**Hand-over note: driverless factory carrier**

The customer makes factory transport equipment and sells through regional dealers. Lift-machine builders want a small driverless carrier (AGV) with a flat load deck and an operator's screen, to move rotors between benches among people. Expected volume is 120 a year.

**Load**
- 200 kg. The usual rotor stands on a ring 636 mm across, under a 676 mm drum, and is craned to within 30 mm of the deck's middle.
- Fixtures bolt down with four M8 screws, 450 mm apart lengthwise and 490 mm across.

**Size**
- At most 950 mm long, 720 mm wide and 1,400 mm high; deck no higher than 320 mm.
- At most 120 kg unladen.

**Driving**
- At least 1 m/s. Loaded, on the level, it stops from full speed within 0.55 m.
- It starts loaded on a 5% ramp.
- Floors are up to 8 mm out of level under any wheel. There is no tape or wire to follow.
- 48 V, 800 W rated drive power, six hours at a mean 150 W.

**People and knocks**
- ISO 3691-4 applies.
- A 10.1 inch VESA 100 display, its centre 950 to 1,200 mm above the floor.
- No lasting damage from 500 N at the middle of either end near the floor, 300 N at mid-flank near the floor, 400 N at screen height or 200 N at the very top.
- It must not tip under 500 N sideways at deck height.

**Use and service**
- Indoor halls; loads drip oil.
- Dealers' fitters change tyres and battery on site with hand tools and a jack, with nothing to readjust.
- One person can push a dead carrier away.

The customer has a general fabrication and assembly shop, and regular suppliers of castings, forgings, machining, sheet and tube work, extrusions, mouldings, printed parts, rubber, coatings and electronics.

## Design

### What 300 kg asks of two tyres

I estimate 100 kg unladen, so 300 kg gross. Starting at 0.5 m/s² on the ramp takes 150 N, plus 147 N for the slope and 59 N for 2% rolling drag. That is 356 N, or 178 N per drive wheel. A 2 m/s² stop takes 600 N. Tyre friction is assumed to be 0.6, so weight on the drive wheels decides the layout.

### Keeping that weight there on a warped floor

Two wheels on one axle line turn the carrier on the spot. Casters carry the rest.

| Layout | At the brief's limits | Result |
|---|---|---|
| Drive wheels and four casters fixed to the frame | An 8 mm dip leaves a drive wheel hanging | No |
| Sprung drive wheels | Stopping from 1.18 m/s in 0.55 m, with 0.1 s of response, needs 805 N on them; empty weight is 981 N, so each caster keeps 44 N | No |
| Drive wheel and front caster on a bogie each side, rear casters fixed | A stiff frame on four points; twist unloads one | No |
| Same bogies, rear casters on a pendulum beam | Three free supports; statics sets every wheel load | Chosen |

The bogie pivots lie 110 mm ahead of the axle. The trailing rear casters touch down 340 mm behind it. With the load 90 mm behind the axle, they take 200/450 of 1,962 N, or 872 N. Each bogie gets 545 N, of which 150/260 goes to its drive wheel: 314 N. With about 220 N empty, a loaded drive wheel carries some 540 N. Two grip with 648 N.

With both drive wheels 8 mm up, the bogies turn 2.4° against the frame; they have 3°. One rear caster 8 mm up tilts the beam 1.1° of its 2.6°. Rubber buffers end both swings.

### Drives that fit tail to tail

Each 400 W servo gives 1.27 N m. Through a 20:1 planetary gearbox at 90% that is 22.9 N m, or 305 N at a 150 mm wheel, against 178 N needed. At 3,000 rpm the carrier does 1.18 m/s. The motors lie in line with the wheels, their tails 10 mm apart.

The gearbox nose reaches into the dished wheel, so the tyre's middle is only 20 mm outside the outer 6005 bearing, which carries 540 × 35/15 = 1,260 N. The spring brakes hold 26 N m per wheel.

Peak motor torque would give 68 N m, above the gearbox's 40 N m rating. The tyre slips near 24 N m first; a jammed wheel is the exception, so the drivers must be set to cap the motors at 40 / 20 = 2 N m.

### A screen above the scanner

The front scanner needs the nose. A mast behind it, keeping 72 mm to the drum, would stretch the carrier from 857 to about 947 mm. I put the mast over the scanner instead, on two steel knees beside it. The beam, 190 mm high, keeps 208°.

The 400 N push bends the 60 × 90 × 3 mast with 400 × 797 = 319 N m at its foot: about 20 MPa. The knees see at most 116 MPa.

### Pieces for 120 a year

This volume suits cut, bent and welded metal and vacuum-formed covers.

| Pieces | Material | Process and its demands |
|---|---|---|
| Chassis, cheeks, mast plate, knees | S235, 6 to 10 mm | Laser; pivot seats and the cover pins' holes reamed after welding |
| Posts, rails | S235 tube 30 × 30 × 2 | Sawn, welded |
| Battery box, wheel guards | S235, 2 mm | Laser, bent |
| Deck; top panel | S235; 5052-H32, both 5 mm | Laser, countersunk |
| Rockers; pendulum beam | S235, 10; 24 mm | Laser blanks, bores milled |
| Clevises; wheel hubs | 6061-T6 | Milled; turned and broached |
| Pivot and pendulum pins | C45 | Turned, hardened, ground |
| Treads | TPU | Moulded onto the hubs |
| Nose, side and rear covers, hood | ABS, 3 mm | Vacuum-formed, with draft |
| Bumper; its hangers | Foam; S355 | Moulded; bent bar |
| Mast; foot and neck | 6063-T6; 5052-H32 | Sawn; laser; welded |
| Diffusers | PC | Routed |
| Bumper caps, camera housing | PA12 | Powder-printed |

Bought: motors, gearboxes, 150 kg casters, bushes, battery, switchgear, scanners, cameras and display.

### Seeing, stopping and wiring

Depth cameras and the front scanner find the way. A second scanner looks back, 60 mm above the floor. A switch strip in the bumper and a rear safety edge back them up. On a stop, the drivers ramp down at 2 m/s²; then torque and brakes drop.

Leads run along the side rails and inside the mast. Each kind of circuit has its own coded plug. The service panel has lead loops, so it can be drawn off.

### Building it and changing a tyre

The frame is welded, reamed and coated. The pendulum goes up between its cheeks and its pin enters from behind. Bench-built bogies bolt on below, and wheels slide on from the side. Electronics, scanners, bumper, mast and battery follow, then covers and deck.

For a tyre, the deck, one side cover and its skirt bar come off, then one screw frees the wheel. The battery lifts out upward. Neither job disturbs a setting. The side cover lifts off two pins in the chassis that centre it in its seams; wide screw holes alone would leave that to the eye. The rear pin stands in a slot, so that the ABS can expand.

### Check against the brief

| Target | Verdict |
|---|---|
| 200 kg | To be tested; rear casters carry about 59 kg of 150 each |
| Rotor, M8 fixtures | Met; 42 mm to the mast with the rotor 30 mm forward; threads 13 mm deep |
| Envelope | Met: 857 × 642 × 1,240 mm; the flank scanners, not yet placed, may add at most (720 − 642) / 2 = 39 mm a side |
| Deck height | Met: 290 mm |
| 120 kg | Estimated 100; to be weighed |
| 1 m/s | Met: 1.18 |
| Stop in 0.55 m | 0.12 m in 0.1 s of response and 0.35 m on the ramp make 0.47 m, or 0.50 with the load 30 mm to one side; to be tested |
| 5% ramp | Met at friction 0.6: 356 N needed; the motors give 610, the tyres about 550 with the load 30 mm to one side |
| 8 mm unevenness | Met, save for sharp edges (see below): at worst, with one bogie and the opposite rear caster all 8 mm up, the beam needs about 2.1°; under buffers 8 mm high it has 9 mm / 200 mm = 2.6°, where 10 mm ones would stop it at 2°. At full swing the caster pads clear the rear hangers by 1.1 mm |
| No tape or wire | To be tested |
| 48 V, 800 W, 6 h | Met only with a new battery: 48 V × 21 Ah / 150 W = 6.7 h; aged to the usual 80% it gives 5.4 h, so it must grow to 900 Wh / 48 V / 0.8 = 23.4 Ah |
| ISO 3691-4 | Missed until scanners guard the flanks and the rear edge stands out past the drum; then to be tested |
| Display | Met: VESA 100, 1,072 mm high |
| 500 N, ends | Met: hangers 143 MPa in front, 174 behind; S355 |
| 300 N, flank | Met: skirt bar 170 MPa; S355 |
| 400 N, screen | Missed when empty: mast and knees hold, but the carrier tips sideways at roughly 981 N × 0.22 m / 1.07 m = 200 N. Above the nose the mast needs a sprung joint that yields every way before the carrier tips; its force and travel have to be worked out, and the cameras may lose steadiness. The model below has neither this joint nor the flank scanners yet, and mustn't be released without them |
| 200 N, top | Missed when empty: the hood bends a few millimetres, its stress still to be worked out, but the carrier tips sideways at roughly 981 N × 0.22 m / 1.24 m = 174 N; the joint must prevent this too |
| 500 N sideways | Very narrow: a bogie loses 345 of about 350 N when empty, though the frame then leans on the pendulum's buffers and tips only at roughly 981 N × 0.22 m / 0.29 m = 744 N; to be tested |
| Oil | Sealing strips round deck and top panel; unused M8 holes let oil through and need screw plugs, not in the model yet; to be tested |
| Service | Met: hand tools and a jack are enough, and the pins bring the side cover back to within (5.2 − 5) / 2 = 0.1 mm in its 1.5 mm seams |
| Pushing it dead | To be tested: a key switch frees the brakes from a standby battery, but the gearboxes' drag isn't known |

Weak spots:
- A sharp 8 mm edge met squarely by both loaded rear casters needs about 910 N from rest, more than the tyres grip. The rear casters must grow to about 170 mm, as the load may stand 30 mm off centre, unless the buyer rules such edges out.
- Empty, about 130 N forward at the screen nods the frame onto its buffers; the mast's joint must yield sooner.
- Behind the bumper's ends, the flanks have no sensors. The drum overhangs them by 38 mm, or 68 when craned off centre, so safety edges would feel a person too late. Safety scanners must watch both flanks out past the drum and back to the rear corners, and stop a turn on the spot before it touches anyone. Craned 30 mm back, the drum also passes the rear edge by 458 − 437 = 21 mm; that edge must stand out further.
- 500 N on one end of the rear bar brings its hanger to 347 MPa, close to yield; it must widen from 30 to 40 mm, for 245.
- The rotor only rests on the deck: a 2 m/s² stop needs friction of 0.2, which oily steel may not give. Stops bolted to the M8 holes must hold it; none are drawn yet.

design.py (build123d, millimetres) builds the pieces and their assembly, and ends with product, the parts list, where each made piece names the folder of its shop programs. Its other words: bodies: what moves as one, the first standing still; joins: how the copies of a body hold; joints: a tree, each at 0 in the pose drawn; stops: copies that meet at the end of a range; couples: gears, screws, belts and cables; rolls: how it runs on the floor; cables: drawn only; order: each copy with the way it comes from, and how far; show: about six seconds of the product at work; along: threaded on before the wire is fixed; carries: the load of its use; yearly: how many are made in a year; spec: the ratings, loads, sizes and flows of such a product; drives: what moves each axis; tools: tool points with their payload; unit: two parts of one bought reducer or screw. Part 1 of 4:

FILE: design.py
"""Factory carrier (AGV) for 200 kg: two bogies of a drive wheel and a front caster, two rear casters on a pendulum beam, a flat deck and a mast with screen and cameras."""
import math
from functools import cache
from itertools import accumulate

from build123d import *

# The nose points to -x; the origin lies on the floor under the middle of the drive axle.

# ---- Body and covers
HALF_LENGTH, HALF_WIDTH, DECK_Z, SKIRT_Z = 400, 300, 290, 30
FRONT_SEAM, REAR_SEAM, SEAM = -195, 327, 1.5
WALL, RIM = 3, 25
DRAFT, ROOF_DRAFT = 2, 1  # nose and rear cover are formed in hollow tools, from which they shrink away
SIDE_DRAFT = 3  # side covers and hood are formed over raised tools
NOSE_R, NOSE_EDGE, NOSE_TOP, NOSE_LOW = 150, 12, 294, 72
REAR_R, COVER_EDGE, COVER_TOP, SKIRT_R = 65, 8, 287, 10  # the deck stands 3 proud, so that a wide load clears the covers
SLOT_Z, SLOT_H, SLOT_SWEEP, SLOT_END_R, SLOT_DEPTH = 172, 50, 82, 40, 10
RIB_T, RIB_W, FOOT_W, RIB_END, FOOT_END, GLUE = 6, 25, 47, -250, 115, 0.1
CEILING_Z, CEILING_END, CEILING_SLOT_END = SLOT_Z + SLOT_H, -236, -340  # roofs the scanner's room and laps over the bulkhead
CEILING_HOLE = 20  # the nose's screws and washers pass, and blind grommets shut the holes
NOSE_TAB_Z = 267  # two tabs hold the nose above the slot
FOOT_SCREW_R, FOOT_SCREW_ANGLES = 112, (5, 75)
LIGHT_Z, LIGHT_X, LIGHT_LENGTH, LIGHT_R, LIGHT_W, LIGHT_PLAY = 216, 122, 260, 32, 12, 0.3
RECESS_R, RECESS_DEPTH, RECESS_FRONT, RECESS_CORNER, RECESS_BLEND = 50, 8, -189, 18, 3
DIFFUSER_R, DIFFUSER_T, DIFFUSER_RIB, LED_GROOVE_W, LED_GROOVE_H = 44, 7, 5, 8, 4
LIGHT_SCREWS, LIGHT_SOCKET, LIGHT_INSERT_D, LIGHT_INSERT_L = ((-250, 0), (-125, 0), (0, 0)), (58, 0), 4, 5
LIGHT_BOARD = (-LIGHT_LENGTH - LIGHT_W, 3 - DIFFUSER_R, LIGHT_SOCKET[0] + 8, DIFFUSER_R - 3)  # its four edges
TAB_W, RECESS_TAB_W, TAB_T, TAB_LEG, TAB_BACK, TAB_HOLE = 36, 26, 3, 40, 12, 8
TAB_PINS, TAB_PIN_HOLE, TAB_SLOT, COVER_PIN_L, COVER_LIFT = (20, 34), 5.2, 9, 10, 5  # two pins in the chassis centre each side cover, the rear one in a slot
LOW_TAB_X, HIGH_TAB_X, RECESS_TAB_X, HIGH_TAB_Z, REAR_TAB_Y, REAR_TAB_Z = (-146, 290), 195, -171, 271, 175, 250
SKIRT_BAR, SKIRT_BAR_X, SKIRT_BAR_Z, SKIRT_BAR_GAP, SKIRT_HANGER_X = (6, 30), (-192, 320), 49, 0.5, (-173, 235)  # backs each side cover at toe height
BUMPER_H, BUMPER_PROUD, BUMPER_R, BUMPER_END = 40, 20, 14, -240
STRIP_T, CAP_SCREWS, CAP_HOLLOW = 5, ((7, -11), (7, 11)), 13
TAPE_W, TAPE_T, TAPE_AT = 14, 3, 13  # the switch lies 4 behind the bumper's tip, with 13 of foam to crush after it closes
HANGER_W, HANGER_T, HANGER_R, HANGER_LEG, HANGER_HOLE, HANGER_X, HANGER_Y = 30, 6, 14, 50, 27, -210, 85
STOP_ANGLE, STOP_Z, BUTTON_HOLE = 58, 252, 22.5  # hole to IEC 60947-5-1
REAR_STOP_Y, SONAR_Y, SONAR_Z, SONAR_HOLE = -170, 100, 100, 18.5
REAR_SLOT_W, REAR_SLOT_TOP, REAR_SLOT_R = 450, 80, 10  # the rear scanner looks out between the cover and the rear bar
REAR_BAR, REAR_BAR_X, REAR_BAR_Z = (15, 440, 20), 392, 20  # keeps toes from the rear casters and guards the scanner; its inner and lower face
REAR_EDGE, REAR_EDGE_R, REAR_LEAD_Y = 30, 8, -180  # the safety edge on it stands out further than the knobs above
PANEL_W, PANEL_H, PANEL_T, PANEL_Z, PANEL_LAP = 290, 110, 2, 222, 20  # service hatch
CONTROL_Z, DISCONNECT_Y, CHARGE_Y, BUTTON_Y, RELEASE_Y = 230, 95, 40, -10, -55
NOTCH_W, NOTCH_TO = 3.2, 24.1  # keeps the disconnect from turning, to IEC 60947-5-1
BLOCK, WASHER_T, SEAL_T = 18, 1.6, 2

# ---- Frame
CHASSIS_Z, CHASSIS_T, DECK_T = 130, 6, 5
FLOOR_Z, RAIL_TOP = CHASSIS_Z + CHASSIS_T, DECK_Z - DECK_T
TUBE, TUBE_WALL, TUBE_R, VENT = 30, 2, 3, 6
RAIL_Z = RAIL_TOP - TUBE
CROSS_RAIL_X, FRONT_POST_X, RAIL_Y = (-255, 30), -205, 210  # the other posts stand over the pivots and the rear casters
RAIL_FRONT = -366  # the side rails reach under the nose's rim, which bears on them
BULKHEAD_X, BULKHEAD_T, BULKHEAD_GAP = -246, 2, 1  # shuts the electrical bay behind the scanner slot
REAR_RAIL_X, REAR_RAIL_L = 353, 370  # it comes off with the deck and leaves every terminal open from above
KNEE_Y, KNEE_T, KNEE_FOOT, KNEE_ARM, KNEE_ROOT, KNEE_TIP = 72, 6, 64, 70, 38, 10  # two knees carry the mast above the scanner's beam
CHASSIS_FRONT, CHASSIS_IN, CHASSIS_FRONT_R, CHASSIS_REAR_R = -390, 14, 135, 50
WHEEL_NOTCH, GUARD, GUARD_T, GUARD_Y = (128, 80, 12), (136, 88, 29), 2, 250  # both are open to the side, so that a wheel slides off its shaft in place
MOTOR_SLOT, FLAP, FLAP_T = (24, 240), (44, 260), 2
PAD_T, LUG, LUG_FRONT_Y, LUG_SIDE_X, DECK_LUG_X = 8, 30, 130, -235, (-170, -5, 265)
FIXTURE, FIXTURE_X = (450, 490), 90  # four M8 for load fixtures, through deck and pads
LOOP_D, LOOP_W, LOOP_H, LOOP_R, LOOP_Y = 5, 54, 56, 6, 163  # the harness is tied to the rails and to two wire loops; inside sizes
LEAD_HOLES, LEAD_HOLE_D = ((-335, -125), (372, -115), (372, 115), (372, -78), (372, -140)), 16  # leads of bumper, sonars, rear scanner and rear edge
POST_PLAY, BOX_PLAY = 0.8, 1.2  # room for the tube's and the brake's tolerance; each bears on two edges of its window

# ---- Casters
FRONT_CASTER_X, REAR_CASTER_X, CASTER_H, TRAIL, CASTER_D, CASTER_W = -290, 310, 105, 30, 75, 32
CASTER_PLATE, CASTER_HOLES, CASTER_PLATE_T = (105, 80), (80, 60), 4

# ---- Drives
# Each wheel turns at 150 rpm (1.18 m/s) and pulls with up to 305 N at its rating.
# It shares a bogie with the front caster on its side, so its grip grows with the load: it carries 220 N empty and 540 N with 200 kg.
# The frame stands on three points: the bogies' pivots, ahead of the load's centre, and the rear pendulum's pin, behind it.
WHEEL_D, WHEEL_W, TRACK, TREAD, TREAD_R = 150, 50, 480, 10, 4
AXLE_Z, WHEEL_Y = WHEEL_D / 2, (TRACK - WHEEL_W) / 2
DISH_D, DISH_DEPTH, SHAFT_D, KEY_W, KEY_L, KEY_SUNK, KEYWAY_TO = 112, 20, 20, 6, 25, 3.5, 12.8  # key to DIN 6885
END_WASHER_D, END_WASHER_T = 30, 4
RATIO, MOTOR_NM, MOTOR_PEAK_NM, MOTOR_RPM, EFFICIENCY = 20, 1.27, 3.8, 3000, 0.9
GEAR_FLANGE, GEAR_FLANGE_T, GEAR_HOLES, GEAR_PILOT, GEAR_NOSE, GEAR_LENGTH = 80, 8, 65, 60, 38, 50
GEAR_BEARING_AT, GEAR_SEAL_AT, CLAMP_AT = (4, 19), 32, (10.5, 3, -41)
MOTOR_SQUARE, MOTOR_PILOT, MOTOR_PCD, MOTOR_SHAFT, MOTOR_SHAFT_L, MOTOR_FLANGE_T = 60, 50, 70, 14, 30, 8  # servo frame 60
STATOR_L, BRAKE_L, ENCODER_L, MOTOR_BEARING_AT, MOTOR_SOCKET_H = 82, 34, 24, (-13, -80), 8
ROCKER_Y, ROCKER_T, PIVOT_X, SWING = 195, 10, -110, 3  # the swing takes the drive wheels over a floor step of 10 mm, up or down
BOGIE_Y, AXLE_ARM, CASTER_ARM = ROCKER_Y + ROCKER_T / 2, -PIVOT_X, PIVOT_X - FRONT_CASTER_X
ROCKER_BELLY, TAIL_FROM, TAIL_END, TAIL_LOW, TAIL_TOP = (20, -34), 66, 126, 3, CASTER_H - AXLE_Z  # from the pivot
BOGIE_PAD_T, TONGUE_W, TENON, TENON_PLAY = 10, 30, (26, 9), 0.4
PIVOT_D, BUSH_D, BUSH_L, BUSH_FLANGE_D, BUSH_FLANGE_T, BUSH_PRESS = 15, 21, 20, 27, 3, 0.04  # flanged bush to ISO 2795
HOUSING_D, HOUSING_L, HOUSING_Y, HOUSING_FLANGE_D, HOUSING_FLANGE_T, HOUSING_PCD = 42, 60, 180, 62, 6, 52
PIVOT_Y = HOUSING_Y + HOUSING_L / 2
CLEVIS_L, CLEVIS_W, CLEVIS_TOP, CLEVIS_LOW, CLEVIS_SCREW_X, CLEVIS_SCREW_Y, CLEVIS_LEAD, DOWEL = 90, 50, 16, 16, 12, 39, 1, 5
CLEVIS_GAP, CLEVIS_H = HOUSING_L + 2 * BUSH_FLANGE_T + 0.3, CHASSIS_Z - AXLE_Z
DOWEL_HOLE, DOWEL_FIT = DOWEL + 0.03, DOWEL - 0.02
PIN_HEAD_D, PIN_HEAD_T, PIN_TIP, CLIP_GROOVE_D, CLIP_GROOVE_W, SET_SCREW_L = 20, 3, 5, 12, 1.35, 8  # groove to DIN 6799
BUFFER_ARM, BUFFER_Y, BUFFER_D, BUFFER_H, BUFFER_STUD = 124, 192, 20, 8, 6

# ---- Rear pendulum
# Both rear casters ride on one beam that swings about a lengthwise pin, so that a twisted floor unloads no wheel.
PENDULUM_X, PENDULUM_Z, PENDULUM_SWING = 282, 60, 2.56  # the beam lies between battery box and rear scanner, and dips under the scanner's lead
PENDULUM_T, PENDULUM_BOSS, PENDULUM_DIP, PENDULUM_CREST, PENDULUM_SHOULDER, PENDULUM_END = 24, 24, 60, 130, 152, 162  # its thickness; then from the pin
PENDULUM_END_H, SHOULDER_PROUD, PAD_NOTCH, PAD_TONGUE_W = 24, 4, 8, 48
PENDULUM_PIN, PENDULUM_HEAD_D, PENDULUM_PCD, PENDULUM_TIP, RELIEF_R = 20, 40, 30, 1.5, 1
PENDULUM_BUSH_D, PENDULUM_BUSH_L, PENDULUM_FLANGE_D, PENDULUM_FLANGE_T = 23, 11.5, 30, 1.5  # wrapped flanged bush to ISO 3547
CHEEK_T, CHEEK_END, CHEEK_END_H, CHEEK_GAP = 8, 138, 12, PENDULUM_T + 2 * PENDULUM_FLANGE_T + 0.5
CHEEK_WINDOW, CHEEK_WINDOW_AT = (50, 28, 6), (-29, 34)  # takes the rear scanner's plug and the loop of its lead
PENDULUM_BUFFER_Y, PENDULUM_BUFFER_H = 190, 8

# ---- Battery and electrics
BATTERY, BATTERY_X, BATTERY_PLAY, BOX_Z, BOX_T, BOX_PROUD = (200, 250, 170), 152, 1, 45, 2, 6  # it drops freely into its box; only the strap clamps it
CUSHION, CUSHION_R, CUSHION_T, CUSHION_FITTED = (180, 46), 3, 8, 5.5  # EPDM sponge of 50 kPa, squeezed by 30%: 410 N
BOX_L, BOX_W = (size + 2 * (BOX_T + BATTERY_PLAY) for size in BATTERY[:2])
BATTERY_TOP = BOX_Z + BOX_T + BATTERY[2]
STRAP_X, STRAP_W, STRAP_T, STRAP_Y, STRAP_FOOT = 105, 50, 3, 134, 28
SB50, SB50_AT, SB50_POLES = (48, 36, 16), (60, 60), 16  # two-pole battery connector
BATTERY_SOCKETS = {"charge": (80, -16, "charge"), "data": (80, -105, "bus")}
TRAY_X, TRAY_L, TRAY_W, TRAY_T, TRAY_LIP, TRAY_SCREWS, SPACER = -134, 204, 320, 2, 16, (180, 292), 15
TRAY_Z = FLOOR_Z + SPACER
TRAY_TOP = TRAY_Z + TRAY_T
FLANGE_T, FLANGE_W, PLUG_IN, PLUG_OUT, CODE_W = 3, 12, 6, 10, 1.4
# Each circuit has a plug of its own: width, length and the place of its coding groove.
PLUGS = {"power": (12, 20, -6), "motor": (12, 20, -2), "charge": (12, 20, 2), "control": (12, 20, 6),
         "signal": (8, 12, -4), "brake": (8, 12, -2), "encoder": (8, 12, 0), "safety": (8, 12, 2), "bus": (8, 12, 4)}
DRIVER, DRIVER_X, DRIVER_Y = (70, 100, 32), -72, 70
DRIVER_SOCKETS = {"motor": (22, 30, "motor"), "brake": (22, -8, "brake"), "encoder": (22, -34, "encoder"),
                  "supply": (-22, 34, "power"), "safety": (-22, 6, "safety"), "bus in": (-22, -14, "bus"), "bus out": (-22, -36, "bus")}
COMPUTER, COMPUTER_AT = (104, 120, 42), (-172, 58)
COMPUTER_SOCKETS = {"upper camera": (-38, -46, "signal"), "screen": (-38, -26, "signal"), "lower camera": (-38, -6, "signal"), "scanner": (-38, 30, "signal"),
                    "board": (38, -46, "signal"), "router": (38, -16, "signal"), "status": (38, 10, "safety"), "supply": (38, 40, "control")}
ROUTER, ROUTER_AT = (70, 60, 26), (228, -212)
ROUTER_SOCKETS = {"data": (-22, 8, "signal"), "supply": (10, 8, "control"), "front aerial": (-22, -20, "signal"), "rear aerial": (22, -20, "signal")}
CONVERTER, CONVERTER_AT, CONVERTER_SOCKETS = (74, 74, 32), (228, 212), {"input": (-24, -8, "power"), "output": (24, -8, "control")}
PACK, PACK_AT = (56, 80, 40), (150, 216)
PACK_SOCKETS = {"left brake": (-16, -30, "brake"), "right brake": (-16, -8, "brake"), "supply": (16, -24, "control"), "switch": (16, 6, "signal")}
SPEAKER, SPEAKER_AT, AERIALS, AERIAL_HOLE = (44, 46, 26), (-288, -132), ((92, -252), (346, -263)), 10.5
BOARD, BOARD_T, BOARD_CORNER, BOARD_AT, BOARD_HOLES, BOARD_LIFT = (100, 100), 1.6, 4, (-172, -80), (90, 90), 8
BOARD_SOCKETS = {"supply": (42, -28), "bus": (42, -10), "battery": (42, 8), "computer": (42, 26), "speaker": (-42, -24), "left light": (-42, -6), "right light": (-42, 12),
                 "left sonar": (-26, -42), "right sonar": (-8, -42), "power button": (10, -42)}
SCANNER, SCANNER_BODY, SCANNER_BEAM, SCANNER_HOLES, SCANNER_PLAY = (80, 80, 95), 50, 67, 56, 2
SCANNER_X, BEAM_Z, REAR_SCANNER_X = -330, 190, 350  # the front one sees 208 degrees through the slot, the rear one 150 at 60 above the floor
SCANNER_SOCKETS, SCANNER_SOCKET_Z = {"data": (14, 0, "signal"), "safety": (-14, 0, "safety")}, 32
SADDLE, SADDLE_FRONT, SADDLE_T, SADDLE_STUDS, STUD_L = (100, 124), -36, 3, ((-25, -54), (-25, 54), (55, 0)), 25
REAR_SADDLE, REAR_SADDLE_SCREWS = (72, 124), (50, 108)
DIN_X, DIN_L, DIN_W, DIN_H, DIN_SCREW_Y = 311, 362, 35, 7.5, 173  # top-hat rail to EN 60715
# Width, length, height of the terminal shoulders and full height.
DEVICE_SIZES = {"breaker": (27, 85, 45, 70), "contactor 1": (45, 85, 62, 92), "contactor 2": (45, 85, 62, 92), "relay": (12, 85, 45, 66), "resistor": (12, 85, 45, 60),
                "distributor": (36, 85, 45, 52), "charge fuse": (18, 85, 45, 66), "input fuse": (12, 85, 45, 60), "fuses": (40, 85, 45, 60), "safety": (68, 101, 80, 120)}
DEVICE_WIDTHS = [size[0] for size in DEVICE_SIZES.values()]
ROW, RAIL_STOP = sum(DEVICE_WIDTHS), (45, 8, 30)  # they stand side by side from right to left, between two end stops
DEVICE_Y = {name: ROW / 2 - end + width / 2 for name, width, end in zip(DEVICE_SIZES, DEVICE_WIDTHS, accumulate(DEVICE_WIDTHS))}

# ---- Mast and head
MAST_X, MAST, MAST_R, MAST_WALL, MAST_TOP = -350, (60, 90), 8, 3, 780
FOOT_X, FOOT, FOOT_T, FOOT_HOLES, CABLE_HOLE, MAST_PLATE_W = -331, (110, 140), 10, (82, 116), 40, 160
FOOT_Z = RAIL_Z + FOOT_T
SCREEN_X, SCREEN_Z, TILT, SCREEN = -379, 1072, 20, (217, 136)
HEAD_W, HEAD_T, HEAD_UP, HEAD_DOWN, HEAD_R, HEAD_EDGE = 244, 34, 84, 104, 6, 3
GLASS, GLASS_T, GLASS_R = (232, 156), 2, 6
FLUTE_DOWN, FLUTE_D, FLUTE_DEPTH = 92, 10, 1.5  # the band across the lower bezel
POCKET, POCKET_R, HEAD_FLOOR, DISPLAY_T, VESA, HEAD_WINDOW, WINDOW_R = (226, 148), 6, 4, 11, 100, (30, 60), 8  # VESA 100
HEAD_SCREW_DEPTH, HOOD_SCREW_Y, CHIN_SCREW_Y, HEAD_CABLE_Y, CHIN_CABLE_Y, HEAD_CABLE_DEPTH, HEAD_CABLE_D = 17, 75, 102, 8, 86, 21, 16  # the cameras' USB-C plugs pass
HOOD_CLAMP, HOOD_CLAMP_PITCH = (76, 22, 5), 30
HOOD_LEAN, HOOD_FRONT, HOOD_BACK, HOOD_CAMERA_UP = 40, -406, -321, 52
HOOD_TOP, HOOD_SCREW_H, HOOD_SCREW_Z, LID_GAP = 1240, 60, 1192, 0.3
CHIN_LEAN, CHIN_LOW, CHIN_BACK, CHIN_CAMERA_DOWN, CHIN_WALL = 20, 930, -371, 27, 2.5
CAMERA, CAMERA_HOLES, LENS_PITCH, LENS_HOLE = (108, 20, 14), 98, 30, 12
USB_TONGUE, USB_BODY, USB_DEPTH = (8.3, 2.5, 6.5), (12, 6.5, 18), 10  # USB Type-C; its socket lies in the camera's end, so deep behind the face
LEDGE_X, LEDGE_Z, THROAT_X, THROAT_Z, NECK_TOP = -394, 900, -370, 922, 1110
NECK_SCREWS, NECK_CLAMP = (56, 70), (76, 86, 3)

# ---- The load: rotor of a lift machine
LOAD_X, LOAD_BASE_R, LOAD_BASE_H, DRUM_R, DRUM_H, BAND, SHEAVE_R, LOAD_H = 90, 318, 34, 338, 192, (70, 170), 233, 340
LOAD_CAP, LOAD_DISH_R, LOAD_DISH, LOAD_HUB_R, GROOVES, GROOVE_PITCH, EYE_H = 8, 188, 22, 48, 8, 15, 88

SIDES = (-1, 1)  # left, right
CLEAR = {3: 3.4, 4: 4.5, 5: 5.5, 6: 6.6, 8: 9}
COUNTERSINK, INSERT_D, INSERT_L, CLINCH_HOLE, STANDOFF_HOLE, PILOT = 13.4, 5, 6, 5.4, 4.2, 2.3
UP, DOWN = (0, 0, 1), (0, 0, -1)
ON_BASE = (Align.CENTER, Align.CENTER, Align.MIN)
FROM_TOP = (Align.CENTER, Align.CENTER, Align.MAX)


def sin(degrees):
    return math.sin(math.radians(degrees))


def cos(degrees):
    return math.cos(math.radians(degrees))


def tan(degrees):
    return math.tan(math.radians(degrees))


def facing(at, way, x=None):
    """The place whose z points this way."""
    return Location(Plane(at, x_dir=x or ((0, 1, 0) if abs(way[0]) > 0.5 else (1, 0, 0)), z_dir=way))


def corners(length, width, x=0, y=0):
    return [(x + a * length / 2, y + b * width / 2) for a in SIDES for b in SIDES]


def on_circle(diameter):
    return corners(diameter * cos(45), diameter * cos(45))


def on_head(up, depth):
    """x and z of a point so far up the screen's slope from its centre, and so deep behind it."""
    return SCREEN_X + up * sin(TILT) + depth * cos(TILT), SCREEN_Z + up * cos(TILT) - depth * sin(TILT)


# ---- Places that several pieces share
NOSE_CENTRE_X = NOSE_R - HALF_LENGTH
NOSE_CENTRE_Y = HALF_WIDTH + (NOSE_CENTRE_X - FRONT_SEAM) * tan(DRAFT) - NOSE_R / cos(DRAFT)
FRONT_CASTERS, REAR_CASTERS = [(FRONT_CASTER_X, s * BOGIE_Y) for s in SIDES], [(REAR_CASTER_X, s * RAIL_Y) for s in SIDES]
CASTERS = FRONT_CASTERS + REAR_CASTERS
SHORT_POSTS = [(x, s * RAIL_Y) for x in (FRONT_POST_X, PIVOT_X) for s in SIDES]
LUG_OFF = (TUBE + LUG) / 2


def side_tab(side, x, z):
    return Pos(x, side * (RAIL_Y + LUG_OFF), z) * Rot(0, 0, 90 * side)


# Where the tabs of the covers and the nose are screwed down, x pointing outward: the low ones on the chassis, the high ones on lugs.
SIDE_TABS = [side_tab(s, x, z) for s in SIDES for x, z in (*((x, FLOOR_Z) for x in LOW_TAB_X), (HIGH_TAB_X, HIGH_TAB_Z))]
REAR_TABS = [Pos(REAR_CASTER_X + LUG_OFF, s * y, z) for y, z in ((REAR_TAB_Y, FLOOR_Z), (RAIL_Y, REAR_TAB_Z)) for s in SIDES]
RECESS_TABS = [side_tab(s, RECESS_TAB_X, HIGH_TAB_Z) for s in SIDES]
COVER_PINS = [tuple((side_tab(s, x, FLOOR_Z) * Pos(at, 0, 0)).position)[:2] for s in SIDES for x, at in zip(LOW_TAB_X, TAB_PINS)]
NOSE_TABS = [Pos(HALF_WIDTH - RAIL_Y - LUG_OFF - HALF_LENGTH, s * (MAST_PLATE_W + LUG) / 2, NOSE_TAB_Z) * Rot(0, 0, 180) for s in SIDES]
TABS = SIDE_TABS + REAR_TABS + RECESS_TABS + NOSE_TABS
LOW_TABS, HIGH_TABS = [tuple(place.position)[:2] for place in TABS if place.position.Z == FLOOR_Z], [place for place in TABS if place.position.Z > FLOOR_Z]
DECK_SCREWS = [(x, s * (RAIL_Y - LUG_OFF)) for s in SIDES for x in DECK_LUG_X]
TOP_SCREWS = [spot for s in SIDES for spot in ((CROSS_RAIL_X[0] - LUG_OFF, s * LUG_FRONT_Y), (LUG_SIDE_X, s * (RAIL_Y + LUG_OFF)))]
SKIRT_BAR_Y = HALF_WIDTH - WALL - SKIRT_BAR_GAP - SKIRT_BAR[0]  # its inner face
HANGERS = [place for s in SIDES for place in (Pos(STRIP_T - HALF_LENGTH, s * HANGER_Y, CHASSIS_Z) * Rot(0, 0, 180),
                                              Pos(HANGER_X, s * (HALF_WIDTH - STRIP_T), CHASSIS_Z) * Rot(0, 0, 90 * s))]
HANGERS += [Pos(x, s * SKIRT_BAR_Y, CHASSIS_Z) * Rot(0, 0, 90 * s) for s in SIDES for x in SKIRT_HANGER_X]
HANGER_SCREWS = [tuple((place * Pos(-HANGER_HOLE, 0, 0)).position)[:2] for place in HANGERS]
REAR_HANGER_Y = (REAR_BAR[1] - HANGER_W) / 2  # each stands behind a caster, outside the scanner's field
REAR_HANGER_SCREWS = [(REAR_BAR_X - HANGER_HOLE, s * REAR_HANGER_Y) for s in SIDES]
FOOT_SCREWS = [(NOSE_CENTRE_X - FOOT_SCREW_R * cos(a), NOSE_CENTRE_Y + FOOT_SCREW_R * sin(a)) for a in FOOT_SCREW_ANGLES]
NOSE_SCREWS = [(x, s * y) for s in SIDES for x, y in FOOT_SCREWS]
CLEVIS_HOLES = corners(2 * CLEVIS_SCREW_X, 2 * CLEVIS_SCREW_Y)
CLEVIS_DOWELS = [(0, s * CLEVIS_SCREW_Y) for s in SIDES]
CLEVIS_SCREWS = [(PIVOT_X + x, s * PIVOT_Y + y) for s in SIDES for x, y in CLEVIS_HOLES]
DOWELS = [(PIVOT_X + x, s * PIVOT_Y + y) for s in SIDES for x, y in CLEVIS_DOWELS]
BUFFERS = corners(2 * BUFFER_ARM, 2 * BUFFER_Y, PIVOT_X)
PENDULUM_BUFFERS = [(PENDULUM_X, s * PENDULUM_BUFFER_Y) for s in SIDES]
PENDULUM_SCREWS = [(s * PENDULUM_PCD / 2, 0) for s in SIDES]
SADDLE_HOLES = [(0, s * SCANNER_HOLES / 2) for s in SIDES]
FRONT_STUDS = [(SCANNER_X + x, y) for x, y in SADDLE_STUDS]
REAR_STUDS = corners(*REAR_SADDLE_SCREWS, REAR_SCANNER_X)
LOOPS = [(CROSS_RAIL_X[1], s * LOOP_Y) for s in SIDES]
LOW_LEAD_Z, SPEAKER_LEAD_Z, BUMPER_LEAD_Y = BEAM_Z - SCANNER_BEAM + SCANNER_SOCKET_Z, 180, -174
# Where the leads of scanner, bumper and speaker pass the bulkhead, as y and z.
BULKHEAD_HOLES = [*((y, LOW_LEAD_Z) for y, _, _ in SCANNER_SOCKETS.values()), (BUMPER_LEAD_Y, LOW_LEAD_Z), (BOARD_AT[1] + BOARD_SOCKETS["speaker"][1], SPEAKER_LEAD_Z)]
HOOD_CLAMP_HOLES = [(s * HOOD_CLAMP_PITCH / 2, 0) for s in SIDES]
HOOD_FIXINGS = [s * HOOD_SCREW_Y + x for s in SIDES for x, _ in HOOD_CLAMP_HOLES]
STRAP_SCREW_Y = STRAP_Y + STRAP_FOOT - 11
PANEL_SCREWS = corners(PANEL_W - PANEL_LAP, PANEL_H - 2 * PANEL_LAP)
CONTROLS = [(y, CONTROL_Z - PANEL_Z) for y in (DISCONNECT_Y, CHARGE_Y, BUTTON_Y, RELEASE_Y)]
STOP_WAY = Vector(-cos(STOP_ANGLE), sin(STOP_ANGLE), 0)
FRONT_STOP = facing(Vector(NOSE_CENTRE_X, NOSE_CENTRE_Y, STOP_Z) + STOP_WAY * NOSE_R, tuple(STOP_WAY), UP)
REAR_STOP = facing((HALF_LENGTH, REAR_STOP_Y, CONTROL_Z), (1, 0, 0))
PANEL = facing((HALF_LENGTH, 0, PANEL_Z), (1, 0, 0))
HEAD = facing((SCREEN_X, 0, SCREEN_Z), (-cos(TILT), 0, sin(TILT)), (0, -1, 0))
SLOPE = (sin(TILT), 0, cos(TILT))
HOOD_ROOT, CHIN_ROOT = on_head(HEAD_UP, 0), on_head(-HEAD_DOWN, 0)
HOOD_EYE = facing((HOOD_ROOT[0] - HOOD_CAMERA_UP * sin(HOOD_LEAN), 0, HOOD_ROOT[1] + HOOD_CAMERA_UP * cos(HOOD_LEAN)), (-cos(HOOD_LEAN), 0, -sin(HOOD_LEAN)), (0, -1, 0))
CHIN_EYE = facing((CHIN_ROOT[0] + CHIN_CAMERA_DOWN * sin(CHIN_LEAN), 0, CHIN_ROOT[1] - CHIN_CAMERA_DOWN * cos(CHIN_LEAN)), (-cos(CHIN_LEAN), 0, -sin(CHIN_LEAN)), (0, -1, 0))
HEAD_TOP, HEAD_BOTTOM = (HEAD * Pos(0, up, 0) * Rot(-90, 0, 0) for up in (HEAD_UP, -HEAD_DOWN))  # z up the slope, y into the head


def ears(size, x=0, y=0):
    """The two screws in the flanges of a boxed unit."""
    return [(x, y + s * (size[1] + FLANGE_W) / 2) for s in SIDES]


TRAY_NUTS = [spot for s in SIDES for spot in ears(DRIVER, DRIVER_X, s * DRIVER_Y)] + ears(COMPUTER, *COMPUTER_AT)
BOARD_POSTS = corners(*BOARD_HOLES, *BOARD_AT)
CHASSIS_THREADS = {4: ears(ROUTER, *ROUTER_AT) + ears(CONVERTER, *CONVERTER_AT) + ears(SPEAKER, *SPEAKER_AT) + ears(PACK, *PACK_AT),
                   5: [*corners(*TRAY_SCREWS, TRAY_X), *FRONT_STUDS, *REAR_STUDS, *((DIN_X, s * DIN_SCREW_Y) for s in SIDES)],
                   6: BUFFERS + PENDULUM_BUFFERS + LOW_TABS + NOSE_SCREWS + HANGER_SCREWS + [(STRAP_X, s * STRAP_SCREW_Y) for s in SIDES]}
ROCKER_THREADS = {5: on_circle(HOUSING_PCD), 6: corners(GEAR_HOLES, GEAR_HOLES, -AXLE_ARM)}

# Middle lines of the bent pieces, in x and z.
HANGER_LINE, REAR_HANGER_LINE = ([(-HANGER_LEG, -HANGER_T / 2), (-HANGER_T / 2, -HANGER_T / 2), (-HANGER_T / 2, tip - CHASSIS_Z)] for tip in (SKIRT_Z + 6, REAR_BAR_Z + 4))


def channel(half, web, tips):
    return [(-half, tips), (-half, web), (half, web), (half, tips)]


def hat(half, end, height, t):
    return [(-end, t / 2), *channel(half, height - t / 2, t / 2), (end, t / 2)]


TAB_REACH = HALF_WIDTH - WALL - GLUE - RAIL_Y - LUG_OFF - TAB_T / 2
TAB_LINE, RECESS_TAB_LINE = ([(-TAB_BACK, TAB_T / 2), (reach, TAB_T / 2), (reach, TAB_T - TAB_LEG)] for reach in (TAB_REACH, TAB_REACH - RECESS_DEPTH))
LOOP_LINE = channel((LOOP_W + LOOP_D) / 2, -LOOP_H - LOOP_D / 2, 0)
TRAY_LINE = channel((TRAY_W - TRAY_T) / 2, TRAY_T / 2, TRAY_LIP)
STRAP_LINE = hat(STRAP_Y, STRAP_Y + STRAP_FOOT, BATTERY_TOP + CUSHION_FITTED + STRAP_T - FLOOR_Z, STRAP_T)
STRIP_LINE = channel(HALF_WIDTH - STRIP_T / 2, STRIP_T / 2, FRONT_SEAM + HALF_LENGTH)
STRIP_R = NOSE_R - STRIP_T


def bent_section(line, t, radius=None):
    """Sheet of thickness t along a middle line, upright in XZ; the inside radius is t unless given."""
    with BuildSketch(Plane.XZ) as section:
        with BuildLine():
            FilletPolyline(*line, radius=(radius or t) + t / 2)
        trace(line_width=t)
    return section.sketch


def turned(points):
    """A half section of (radius, z) points, to revolve about z."""
    with BuildSketch(Plane.XZ) as section:
        Polygon(*points, align=None)
    return section.sketch


def ring_section(outer, inner, height, edge=0.0, z=0.0):
    a, b, top = inner / 2, outer / 2, z + height
    if not edge:
        return turned([(a, z), (b, z), (b, top), (a, top)])
    return turned([(a, z), (b - edge, z), (b, z + edge), (b, top - edge), (b - edge, top), (a, top)])


# ==== Covers

def end_plan(length, radius, half, draft, inset=0.0, past=0.0):
    """Plan of an end cover whose face is at x = 0 and whose seam, half wide, is at x = length."""
    at_face, at_seam = (half - inset / cos(draft) + (x - length) * tan(draft) for x in (inset, length + past))
    with BuildSketch() as plan:
        Polygon((inset, at_face), (inset, -at_face), (length + past, -at_seam), (length + past, at_seam), align=None)
        fillet(plan.vertices().group_by(Axis.X)[0], radius - inset)
    return plan.sketch


def end_body(length, radius, top, edge, low, inset=0.0, past=0.0):
    """The solid form of an end cover, or with inset the room inside it."""
    with BuildPart() as body:
        extrude(Pos(0, 0, low) * end_plan(length, radius, HALF_WIDTH, DRAFT, inset, past), amount=top + 10 - low, dir=UP)
        split(bisect_by=Plane((length, 0, top - inset), z_dir=(-sin(ROOF_DRAFT), 0, cos(ROOF_DRAFT))), keep=Keep.BOTTOM)
        fillet([e for e in body.faces().sort_by(Axis.Z)[-1].edges() if e.center().X < length + past - 0.1], edge - inset)
    return body.part


NOSE_LENGTH, REAR_LENGTH = HALF_LENGTH + FRONT_SEAM, HALF_LENGTH - REAR_SEAM - SEAM / 2
NOSE_FORM = (NOSE_LENGTH, NOSE_R, NOSE_TOP, NOSE_EDGE)
REAR_FORM = (REAR_LENGTH, REAR_R, COVER_TOP, COVER_EDGE)
MAST_IN_NOSE = MAST_X + HALF_LENGTH


def rim_opening(length, radius, mast=False, inset=0.0, past=20.0):
    """What an end cover's rim leaves open for the deck."""
    with BuildSketch() as opening:
        add(end_plan(length, radius, HALF_WIDTH, 0, RIM + inset, past))
        if mast:
            with Locations((MAST_IN_NOSE, 0)):
                RectangleRounded(MAST[0] + 2 * SEAM, MAST[1] + 2 * SEAM, MAST_R + SEAM)
    return opening.sketch


def slot_line():
    """The middle of the scanner slot's round-ended outline."""
    reach = NOSE_R + SLOT_END_R - SLOT_DEPTH
    with BuildLine() as line:
        CenterArc((NOSE_R, NOSE_CENTRE_Y), reach, 180 - SLOT_SWEEP, SLOT_SWEEP)
        Line((NOSE_R - reach, NOSE_CENTRE_Y), (NOSE_R - reach, -NOSE_CENTRE_Y))
        CenterArc((NOSE_R, -NOSE_CENTRE_Y), reach, 180, SLOT_SWEEP)
    return line.wire()


def make_nose():
    with BuildPart() as nose:
        add(end_body(*NOSE_FORM, NOSE_LOW))
        add(end_body(*NOSE_FORM, NOSE_LOW - 5, WALL, 5), mode=Mode.SUBTRACT)
        extrude(Pos(0, 0, RAIL_TOP - 5) * rim_opening(NOSE_LENGTH, NOSE_R, mast=True), amount=20, dir=UP, mode=Mode.SUBTRACT)
        with BuildSketch(Plane.XY.offset(SLOT_Z)):
            SlotArc(slot_line(), 2 * SLOT_END_R)
        extrude(amount=SLOT_H, dir=UP, mode=Mode.SUBTRACT)
        with Locations(Pos(HALF_LENGTH, 0, 0) * FRONT_STOP):
            Cylinder(BUTTON_HOLE / 2, 20, mode=Mode.SUBTRACT)
    return nose.part


def rib_outline(width):
    with BuildSketch() as outline:
        add(end_plan(NOSE_LENGTH, NOSE_R, HALF_WIDTH, DRAFT, WALL + GLUE, RIB_END - FRONT_SEAM))
        add(end_plan(NOSE_LENGTH, NOSE_R, HALF_WIDTH, DRAFT, WALL + width), mode=Mode.SUBTRACT)
    return outline.sketch


def make_slot_rib():
    """Bonded below the scanner slot."""
    with BuildPart() as rib:
        extrude(rib_outline(RIB_W), amount=RIB_T, dir=UP)
    return rib.part


def make_slot_ceiling():
    """Bonded above the scanner slot; it stiffens the nose and keeps all leads out of the beam. Two slots pass the mast's knees"""
    with BuildPart() as ceiling:
        with BuildSketch():
            add(end_plan(NOSE_LENGTH, NOSE_R, HALF_WIDTH, DRAFT, WALL + GLUE, CEILING_END - FRONT_SEAM))
            with Locations(*[(CEILING_END + HALF_LENGTH, s * KNEE_Y) for s in SIDES]):
                SlotOverall(2 * (CEILING_END - CEILING_SLOT_END), KNEE_T + 2 * SEAM, mode=Mode.SUBTRACT)
            with Locations(*[(x + HALF_LENGTH, y) for x, y in NOSE_SCREWS]):
                Circle(CEILING_HOLE / 2, mode=Mode.SUBTRACT)
        extrude(amount=RIB_T, dir=UP)
    return ceiling.part


RIM_UNDERSIDE = Pos(NOSE_LENGTH, 0, NOSE_TOP - WALL) * Rot(0, -ROOF_DRAFT, 0) * Pos(-NOSE_LENGTH, 0, 0)


def make_rim_rib():
    """Bonded under the nose's rim; it lies on the ends of the side rails, and the top panel's seal bears against it"""
    with BuildPart() as rib:
        with BuildSketch():
            add(end_plan(NOSE_LENGTH, NOSE_R, HALF_WIDTH, DRAFT, NOSE_EDGE, -SEAM / 2))
            add(rim_opening(NOSE_LENGTH, NOSE_R, mast=True), mode=Mode.SUBTRACT)
        extrude(amount=WALL, dir=UP)
    return rib.part


def make_nose_foot():
    """Bonded into each corner of the nose; it is screwed down on the chassis."""
    with BuildPart() as foot:
        extrude(rib_outline(FOOT_W), amount=RIB_T, dir=UP)
        split(bisect_by=Plane.XZ.offset(-FOOT_END), keep=Keep.BOTTOM)
        with Locations(*[(x + HALF_LENGTH, y, RIB_T) for x, y in FOOT_SCREWS]):
            Hole(TAB_HOLE / 2)
    return foot.part


def light_outline(width, grow=0.0):
    """The U of a side light, about the centre of its bend."""
    with BuildSketch() as outline:
        with BuildLine() as line:
            Line((-LIGHT_LENGTH, -LIGHT_R), (0, -LIGHT_R))
            CenterArc((0, 0), LIGHT_R, -90, 180)
            Line((0, LIGHT_R), (-LIGHT_LENGTH, LIGHT_R))
        SlotArc(line.wire(), width + 2 * grow)
    return outline.sketch


def bullet(radius, back, corner):
    """Round toward +x about the origin, square with small corners at x = back."""
    with BuildSketch() as outline:
        with BuildLine():
            FilletPolyline((0, radius), (back, radius), (back, -radius), (0, -radius), radius=corner)
            CenterArc((0, 0), radius, -90, 180)
        make_face()
    return outline.sketch


SIDE_FROM, SIDE_TO = FRONT_SEAM + SEAM, REAR_SEAM - SEAM / 2


def side_body(inset=0.0, past=0.0, depth=RIM):
    """The solid form of the left cover, lying with its face at z = 0 and its height along y; with inset, the room inside it."""
    top = COVER_TOP - inset / cos(SIDE_DRAFT)
    grow = inset * tan(45 / 2)
    with BuildPart() as body:
        with BuildSketch(Plane.YZ.offset(SIDE_FROM - past)) as section:
            Polygon((SKIRT_Z - past, -inset), (SKIRT_Z - past, -depth), (top + (depth - RIM) * tan(SIDE_DRAFT), -depth),
                    (top + (inset - RIM) * tan(SIDE_DRAFT), -inset), align=None)
            fillet(section.vertices().group_by(Axis.Y)[-1].sort_by(Axis.X)[-1], COVER_EDGE - inset)
        extrude(amount=SIDE_TO - SIDE_FROM + 2 * past, dir=(1, 0, 0))
        for level, less in ((0, -grow), (RECESS_DEPTH, RECESS_DEPTH - grow)):
            with BuildSketch(Plane((LIGHT_X, LIGHT_Z, -inset - level))):
                add(bullet(RECESS_R - less, RECESS_FRONT - LIGHT_X + less, RECESS_CORNER - less))
        loft(ruled=True, mode=Mode.SUBTRACT)
        fillet(body.faces().sort_by(Axis.Z)[-1].inner_wires()[0].edges(), RECESS_BLEND + WALL - inset)
        floor = [f for f in body.faces().filter_by(Plane.XY) if abs(f.center().Z + inset + RECESS_DEPTH) < 0.01]
        fillet(floor[0].edges(), RECESS_BLEND + inset)
    return body.part


def make_left_cover():
    with BuildPart() as cover:
        add(side_body())
        add(side_body(WALL, 5, RIM + 5), mode=Mode.SUBTRACT)
        extrude(Pos(LIGHT_X, LIGHT_Z, 0) * light_outline(LIGHT_W, LIGHT_PLAY), amount=RIM, dir=DOWN, mode=Mode.SUBTRACT)
        fillet(cover.edges().filter_by(Axis.Z).group_by(Axis.Y)[0].sort_by(Axis.X)[-1], SKIRT_R)
    return cover.part


def make_right_cover():
    with BuildPart() as cover:
        add(mirror(make_left_cover(), Plane.YZ))
    return cover.part


def diffuser_outline():
    return bullet(DIFFUSER_R, -LIGHT_LENGTH - LIGHT_W, LIGHT_W / 2)


def make_diffuser():
    """Opal; its rib stands through the cover, and the LEDs lie in the groove behind the rib."""
    with BuildPart() as diffuser:
        extrude(diffuser_outline(), amount=DIFFUSER_T, dir=DOWN)
        extrude(light_outline(LIGHT_W), amount=DIFFUSER_RIB, dir=UP)
        extrude(Pos(0, 0, -DIFFUSER_T) * light_outline(LED_GROOVE_W), amount=LED_GROOVE_H, dir=UP, mode=Mode.SUBTRACT)
        with Locations(*LIGHT_SCREWS):
            Hole(LIGHT_INSERT_D / 2)
    return diffuser.part


def make_light_board():
    left, low, right, high = LIGHT_BOARD
    with BuildPart() as board:
        with BuildSketch():
            with Locations((left, low)):
                RectangleRounded(right - left, high - low, BOARD_CORNER, align=Align.MIN)
            with Locations(*LIGHT_SCREWS):
                Circle(1.6, mode=Mode.SUBTRACT)
        extrude(amount=BOARD_T)
    return board.part


# The rear cover's holes, as diameter and places across and up.
REAR_HOLES = [(CLEAR[4], [(y, PANEL_Z + z) for y, z in PANEL_SCREWS]),
              (SONAR_HOLE, [(s * SONAR_Y, SONAR_Z) for s in SIDES]), (BUTTON_HOLE, [(-REAR_STOP_Y, CONTROL_Z)])]
HATCH = (PANEL_W - 2 * PANEL_LAP, PANEL_H - PANEL_LAP, 8)
REAR_SLOT = (REAR_SLOT_W, 2 * (REAR_SLOT_TOP - SKIRT_Z), REAR_SLOT_R)  # centred on the skirt's edge


def make_rear_cover():
    with BuildPart() as cover:
        add(end_body(*REAR_FORM, SKIRT_Z))
        add(end_body(*REAR_FORM, SKIRT_Z - 5, WALL, 5), mode=Mode.SUBTRACT)
        extrude(Pos(0, 0, RAIL_TOP - 5) * rim_opening(REAR_LENGTH, REAR_R), amount=20, dir=UP, mode=Mode.SUBTRACT)
        with BuildSketch(Plane.YZ):  # hatch, scanner slot, sonars and stop button
            with Locations((0, PANEL_Z)):
                RectangleRounded(*HATCH)
            with Locations((0, SKIRT_Z)):
                RectangleRounded(*REAR_SLOT)
            for d, places in REAR_HOLES:
                with Locations(*places):
                    Circle(d / 2)
        extrude(amount=2 * WALL, both=True, mode=Mode.SUBTRACT)
    return cover.part


def make_service_panel():
    with BuildPart() as panel:
        with BuildSketch():
            RectangleRounded(PANEL_W, PANEL_H, 8)
            with Locations(*PANEL_SCREWS):
                Circle(CLEAR[4] / 2, mode=Mode.SUBTRACT)
            with Locations(*CONTROLS):
                Circle(BUTTON_HOLE / 2, mode=Mode.SUBTRACT)
            with Locations(CONTROLS[0]):
                Rectangle(NOTCH_W, NOTCH_TO - BUTTON_HOLE / 2, align=(Align.CENTER, Align.MIN), mode=Mode.SUBTRACT)
        extrude(amount=PANEL_T)
    return panel.part


def bent_tab(line, width):
    """Its leg is lap-bonded inside a cover with methacrylate, in a jig; its wide hole lets the cover expand and, where no pins centre the cover, sets the seams."""
    with BuildPart() as tab:
        extrude(bent_section(line, TAB_T), amount=width / 2, both=True)
        Hole(TAB_HOLE / 2)
    return tab.part


def make_cover_tab():
    """The same tab serves all covers; its round hole and its slot fit the side covers' pins"""
    with BuildPart() as tab:
        add(bent_tab(TAB_LINE, TAB_W))
        with Locations((TAB_PINS[0], 0)):
            Hole(TAB_PIN_HOLE / 2)
        with BuildSketch(Plane.XY), Locations((TAB_PINS[1], 0)):
            SlotOverall(TAB_SLOT, TAB_PIN_HOLE, rotation=90)
        extrude(amount=2 * TAB_T, both=True, mode=Mode.SUBTRACT)
    return tab.part


def make_recess_tab():
    """Bonded behind the light's recess."""
    return bent_tab(RECESS_TAB_LINE, RECESS_TAB_W)


SKIRT_BAR_L = SKIRT_BAR_X[1] - SKIRT_BAR_X[0]


def make_skirt_bar():
    with BuildPart() as bar:
        Box(*SKIRT_BAR, SKIRT_BAR_L, align=ON_BASE)
    return bar.part


def make_insert_block():
    with BuildPart() as block:
        with BuildSketch():
            RectangleRounded(BLOCK, BLOCK, 3)
            Circle(INSERT_D / 2, mode=Mode.SUBTRACT)
        extrude(amount=RIB_T)
    return block.part


def deck_outline():
    with BuildSketch(Plane((HALF_LENGTH, 0, 0), x_dir=(-1, 0, 0), z_dir=UP)) as outline:
        add(rim_opening(HALF_LENGTH - FRONT_SEAM, REAR_R, inset=SEAM, past=-SEAM / 2))
    return outline.sketch


def make_deck():
    with BuildPart() as deck:
        extrude(deck_outline(), amount=DECK_T, dir=UP)
        with Locations(*[(x, y, DECK_T) for x, y in DECK_SCREWS]):
            CounterSinkHole(CLEAR[6] / 2, COUNTERSINK / 2, counter_sink_angle=90)
        with Locations(*corners(*FIXTURE, FIXTURE_X)):
            Hole(8 / 2)
    return deck.part


def make_deck_seal():
    """Stuck round the deck's edge and squeezed in the seam, so that nothing drips from the load into the bay"""
    with BuildPart() as seal:
        with BuildSketch():
            offset(deck_outline(), SEAL_T)
            add(deck_outline(), mode=Mode.SUBTRACT)
        extrude(amount=DECK_T, dir=UP)
    return seal.part


def make_deck_pad():
    """Welded under the deck and tapped with it"""
    with BuildPart() as pad:
        extrude(lug_outline(), amount=PAD_T)
        Hole(8 / 2)
    return pad.part

def top_panel_outline():
    with BuildSketch() as outline:
        with Locations((-HALF_LENGTH, 0)):
            add(rim_opening(NOSE_LENGTH, NOSE_R, inset=SEAM, past=-SEAM / 2))
        with Locations((MAST_X - MAST[0] / 2, 0)):
            RectangleRounded(2 * (MAST[0] + SEAM), MAST[1] + 2 * SEAM, MAST_R + SEAM, mode=Mode.SUBTRACT)
    return outline.sketch


def make_top_panel():
    with BuildPart() as panel:
        extrude(top_panel_outline(), amount=DECK_T, dir=UP)
        with Locations(*[(x, y, DECK_T) for x, y in TOP_SCREWS]):
            CounterSinkHole(CLEAR[6] / 2, COUNTERSINK / 2, counter_sink_angle=90)
    return panel.part


def make_panel_seal():
    """Stuck round the top panel's edge as far as the deck's seal"""
    with BuildPart() as seal:
        with BuildSketch():
            offset(top_panel_outline(), SEAL_T)
            add(top_panel_outline(), mode=Mode.SUBTRACT)
        extrude(amount=DECK_T, dir=UP)
        split(bisect_by=Plane.YZ.offset(FRONT_SEAM + SEAM / 2 - SEAL_T), keep=Keep.BOTTOM)
    return seal.part


# ==== Bumper and rear bar

def bumper_line():
    """The strip's outer face, round the nose."""
    x, y, r, end = NOSE_CENTRE_X, HALF_WIDTH - NOSE_R, NOSE_R, BUMPER_END
    with BuildLine() as line:
        Line((end, y + r), (x, y + r))
        CenterArc((x, y), r, 90, 90)
        Line((x - r, y), (x - r, -y))
        CenterArc((x, -y), r, 180, 90)
        Line((x, -y - r), (end, -y - r))
    return line.wire()


def bumper_section(grow=0.0):
    """A D that stands on the strip at x = 0."""
    with BuildSketch() as section:
        Rectangle(BUMPER_PROUD + grow, BUMPER_H + 2 * grow, align=(Align.MIN, Align.CENTER))
        fillet(section.vertices().group_by(Axis.X)[-1], BUMPER_R + grow)
    return section.sketch


BUMPER_START = Plane((BUMPER_END, HALF_WIDTH, 0), x_dir=(0, 1, 0), z_dir=(1, 0, 0))


STRIP_LEAD_D, STRIP_LEAD_Y = 6, LEAD_HOLES[0][1]  # the switch's lead passes a rubber bush in this hole


def make_bumper():
    """The switch is bonded into a slot from below, and its lead into a cross slot"""
    with BuildPart() as bumper:
        with BuildSketch(BUMPER_START):
            add(bumper_section())
            with Locations((TAPE_AT, TAPE_W / 2)):
                Rectangle(TAPE_T, BUMPER_H, align=(Align.MIN, Align.MAX), mode=Mode.SUBTRACT)
        sweep(path=bumper_line())
        with Locations((-HALF_LENGTH - TAPE_AT - TAPE_T / 2, STRIP_LEAD_Y, STRIP_LEAD_D / 2)):
            Box(BUMPER_PROUD, STRIP_LEAD_D, BUMPER_H, align=(Align.MIN, Align.CENTER, Align.MAX), mode=Mode.SUBTRACT)
    return bumper.part


def make_tape_switch():
    with BuildPart() as tape:
        with BuildSketch(BUMPER_START), Locations((TAPE_AT, 0)):
            Rectangle(TAPE_T, TAPE_W, align=(Align.MIN, Align.CENTER))
        sweep(path=bumper_line())
    return tape.part


def make_bumper_cap():
    with BuildPart() as cap:
        extrude(Plane.YZ * bumper_section(1), amount=FRONT_SEAM - BUMPER_END, dir=(1, 0, 0))
        fillet(cap.faces().sort_by(Axis.X)[-1].edges().sort_by(Axis.Y)[1:], 6)
        with BuildSketch(Plane.XZ):  # screws from inside
            with Locations(*CAP_SCREWS):
                Circle(PILOT / 2)
            with Locations(((CAP_SCREWS[0][0] + FRONT_SEAM - BUMPER_END) / 2, 0)):
                RectangleRounded(24, BUMPER_H - 10, 4)
        extrude(amount=-CAP_HOLLOW, mode=Mode.SUBTRACT)
    return cap.part


STRIP_HOLES = [(BUMPER_END + x + HALF_LENGTH, y) for x, y in CAP_SCREWS]


def make_bumper_strip():
    """Lies with its length along x and its legs up."""
    with BuildPart() as strip:
        extrude(bent_section(STRIP_LINE, STRIP_T, STRIP_R), amount=BUMPER_H / 2, both=True)
        with BuildSketch(Plane.YZ):
            with Locations(*[(y, z) for z, y in STRIP_HOLES]):
                Circle(CLEAR[3] / 2)
        extrude(amount=HALF_WIDTH, both=True, mode=Mode.SUBTRACT)
        with Locations((STRIP_LEAD_Y, 0, STRIP_T)):
            Hole(STRIP_LEAD_D / 2, 2 * STRIP_T)
    return strip.part


def make_bumper_hanger():
    with BuildPart() as hanger:
        extrude(bent_section(HANGER_LINE, HANGER_T, HANGER_R), amount=HANGER_W / 2, both=True)
        with Locations((-HANGER_HOLE, 0)):
            Hole(CLEAR[6] / 2, 2 * HANGER_T)
    return hanger.part


def make_rear_hanger():
    """Tapped, as the caster below leaves no way for a driver"""
    with BuildPart() as hanger:
        extrude(bent_section(REAR_HANGER_LINE, HANGER_T, HANGER_R), amount=HANGER_W / 2, both=True)
        with Locations((-HANGER_HOLE, 0)):
            Hole(6 / 2, 2 * HANGER_T)
    return hanger.part


def make_rear_bar():
    """Its inner face is at x = 0"""
    with BuildPart() as bar:
        Box(*REAR_BAR, align=(Align.MIN, Align.CENTER, Align.CENTER))
        with Locations(facing((REAR_BAR[0], REAR_LEAD_Y, 0), (1, 0, 0))):
            Hole(STRIP_LEAD_D / 2)
    return bar.part


def make_rear_edge():
    """A rubber profile with a switch in its tip; its foot is at x = 0"""
    with BuildPart() as edge:
        with BuildSketch(Plane.XZ) as section:
            Rectangle(REAR_EDGE, REAR_BAR[2], align=(Align.MIN, Align.CENTER))
            fillet(section.vertices().group_by(Axis.X)[-1], REAR_EDGE_R)
        extrude(amount=REAR_BAR[1] / 2, both=True)
    return edge.part


# ==== Frame

def chassis_outline():
    half = HALF_WIDTH - CHASSIS_IN
    with BuildSketch() as plate:
        with Locations((CHASSIS_FRONT, 0)):
            Rectangle(HALF_LENGTH - CHASSIS_IN - CHASSIS_FRONT, 2 * half, align=(Align.MIN, Align.CENTER))
        fillet(plate.vertices().group_by(Axis.X)[0], CHASSIS_FRONT_R)
        fillet(plate.vertices().group_by(Axis.X)[-1], CHASSIS_REAR_R)
        with Locations(*[(0, s * GUARD_Y) for s in SIDES]):
            RectangleRounded(*WHEEL_NOTCH, mode=Mode.SUBTRACT)
        RectangleRounded(*MOTOR_SLOT, 6, mode=Mode.SUBTRACT)
        with Locations((SCANNER_X, 0)):
            RectangleRounded(SCANNER[0] + 2 * SCANNER_PLAY, SCANNER[1] + 2 * SCANNER_PLAY, 6, mode=Mode.SUBTRACT)
        with Locations((BATTERY_X - BOX_PLAY / 2, -BOX_PLAY / 2)):
            RectangleRounded(BOX_L + BOX_PLAY, BOX_W + BOX_PLAY, 2, mode=Mode.SUBTRACT)
        with Locations(*[(x - POST_PLAY / 2, y + math.copysign(POST_PLAY / 2, y)) for x, y in REAR_CASTERS]):
            RectangleRounded(TUBE + POST_PLAY, TUBE + POST_PLAY, TUBE_R, mode=Mode.SUBTRACT)
        for d, places in ((CLEAR[6], REAR_HANGER_SCREWS), (VENT, SHORT_POSTS), (AERIAL_HOLE, AERIALS), (LEAD_HOLE_D, LEAD_HOLES),
                          (CLEAR[8], [(REAR_SCANNER_X, y) for _, y in SADDLE_HOLES])):
            with Locations(*places):
                Circle(d / 2, mode=Mode.SUBTRACT)
    return plate.sketch


def make_chassis():
    with BuildPart() as chassis:
        extrude(chassis_outline(), amount=CHASSIS_T)
        for d, places in [*CHASSIS_THREADS.items(), (DOWEL_HOLE, DOWELS), (DOWEL_FIT, COVER_PINS), (CLEAR[6], CLEVIS_SCREWS)]:
            with Locations(*places):
                Hole(d / 2)
    return chassis.part


CORNER_POST_L, SHORT_POST_L = RAIL_Z - CHASSIS_Z, RAIL_Z - FLOOR_Z
SIDE_RAIL_L, CROSS_RAIL_L = REAR_CASTER_X + TUBE / 2 - RAIL_FRONT, 2 * RAIL_Y - TUBE


def tube_section(size, radius, wall):
    with BuildSketch() as section:
        RectangleRounded(*size, radius)
        RectangleRounded(size[0] - 2 * wall, size[1] - 2 * wall, radius - wall, mode=Mode.SUBTRACT)
    return section.sketch


def frame_tube(length, vented=False):
    with BuildPart() as tube:
        extrude(tube_section((TUBE, TUBE), TUBE_R, TUBE_WALL), amount=length)
        if vented:
            with Locations(facing((TUBE / 2, 0, length / 2), (1, 0, 0))):
                Hole(VENT / 2, TUBE / 2)
    return tube.part


def make_corner_post():
    """Stands in a window of the chassis, flush with its underside, and runs up to the side rail."""
    return frame_tube(CORNER_POST_L)


def make_short_post():
    return frame_tube(SHORT_POST_L)


def make_side_rail():
    return frame_tube(SIDE_RAIL_L, vented=True)


def make_cross_rail():
    return frame_tube(CROSS_RAIL_L, vented=True)


def make_rear_rail():
    return frame_tube(REAR_RAIL_L)


def mast_plate_outline():
    with BuildSketch() as plate:
        with Locations((-FOOT[0] / 2, 0)):
            Rectangle(CROSS_RAIL_X[0] - TUBE / 2 - FOOT_X + FOOT[0] / 2, MAST_PLATE_W, align=(Align.MIN, Align.CENTER))
        fillet(plate.vertices().group_by(Axis.X)[0], 10)
        with Locations((MAST_X - FOOT_X, 0)):
            Circle(CABLE_HOLE / 2, mode=Mode.SUBTRACT)
    return plate.sketch


def make_mast_plate():
    with BuildPart() as plate:
        extrude(mast_plate_outline(), amount=FOOT_T)
        with Locations(*corners(*FOOT_HOLES)):
            Hole(8 / 2)
    return plate.part


def make_mast_knee():
    """Its upright back edge lies along y from the origin; the arm points to -x."""
    top, reach = SHORT_POST_L, KNEE_FOOT + KNEE_ARM
    with BuildPart() as knee:
        with BuildSketch() as outline:
            Polygon((0, 0), (0, top), (-reach, top), (-reach, top - KNEE_TIP), (-KNEE_FOOT, top - KNEE_ROOT), (-KNEE_FOOT, 0), align=None)
            fillet(outline.vertices().group_by(Axis.Y)[1], KNEE_TIP)
        extrude(amount=KNEE_T)
    return knee.part


def make_bulkhead():
    """Stitch-welded on the chassis and to both knees, and sealed along its foot; it reaches the nose's sides and ceiling."""
    half = HALF_WIDTH - WALL + (BULKHEAD_X - FRONT_SEAM) * tan(DRAFT) - BULKHEAD_GAP
    with BuildPart() as bulkhead:
        with BuildSketch() as outline:
            Rectangle(2 * round(half), CEILING_Z - BULKHEAD_GAP - FLOOR_Z, align=(Align.CENTER, Align.MIN))
            fillet(outline.vertices(), BULKHEAD_T)
            with Locations(*[(y, z - FLOOR_Z) for y, z in BULKHEAD_HOLES]):
                Circle(LEAD_HOLE_D / 2, mode=Mode.SUBTRACT)
        extrude(amount=BULKHEAD_T)
    return bulkhead.part


def lug_outline():
    with BuildSketch() as lug:
        RectangleRounded(LUG, LUG, 3)
    return lug.sketch


def make_lug():
    with BuildPart() as lug:
        extrude(lug_outline(), amount=PAD_T)
        Hole(6 / 2)
    return lug.part


def make_harness_loop():
    """Hangs from z = 0."""
    with BuildPart() as loop:
        with BuildLine(Plane.XZ) as line:
            FilletPolyline(*LOOP_LINE, radius=LOOP_R + LOOP_D / 2)
        with BuildSketch(Plane.XY), Locations(LOOP_LINE[0]):
            Circle(LOOP_D / 2)
        sweep(path=line.wire())
    return loop.part


BOX = (BOX_L, BOX_W, FLOOR_Z + BOX_PROUD - BOX_Z)
PAN_CORNER = 6
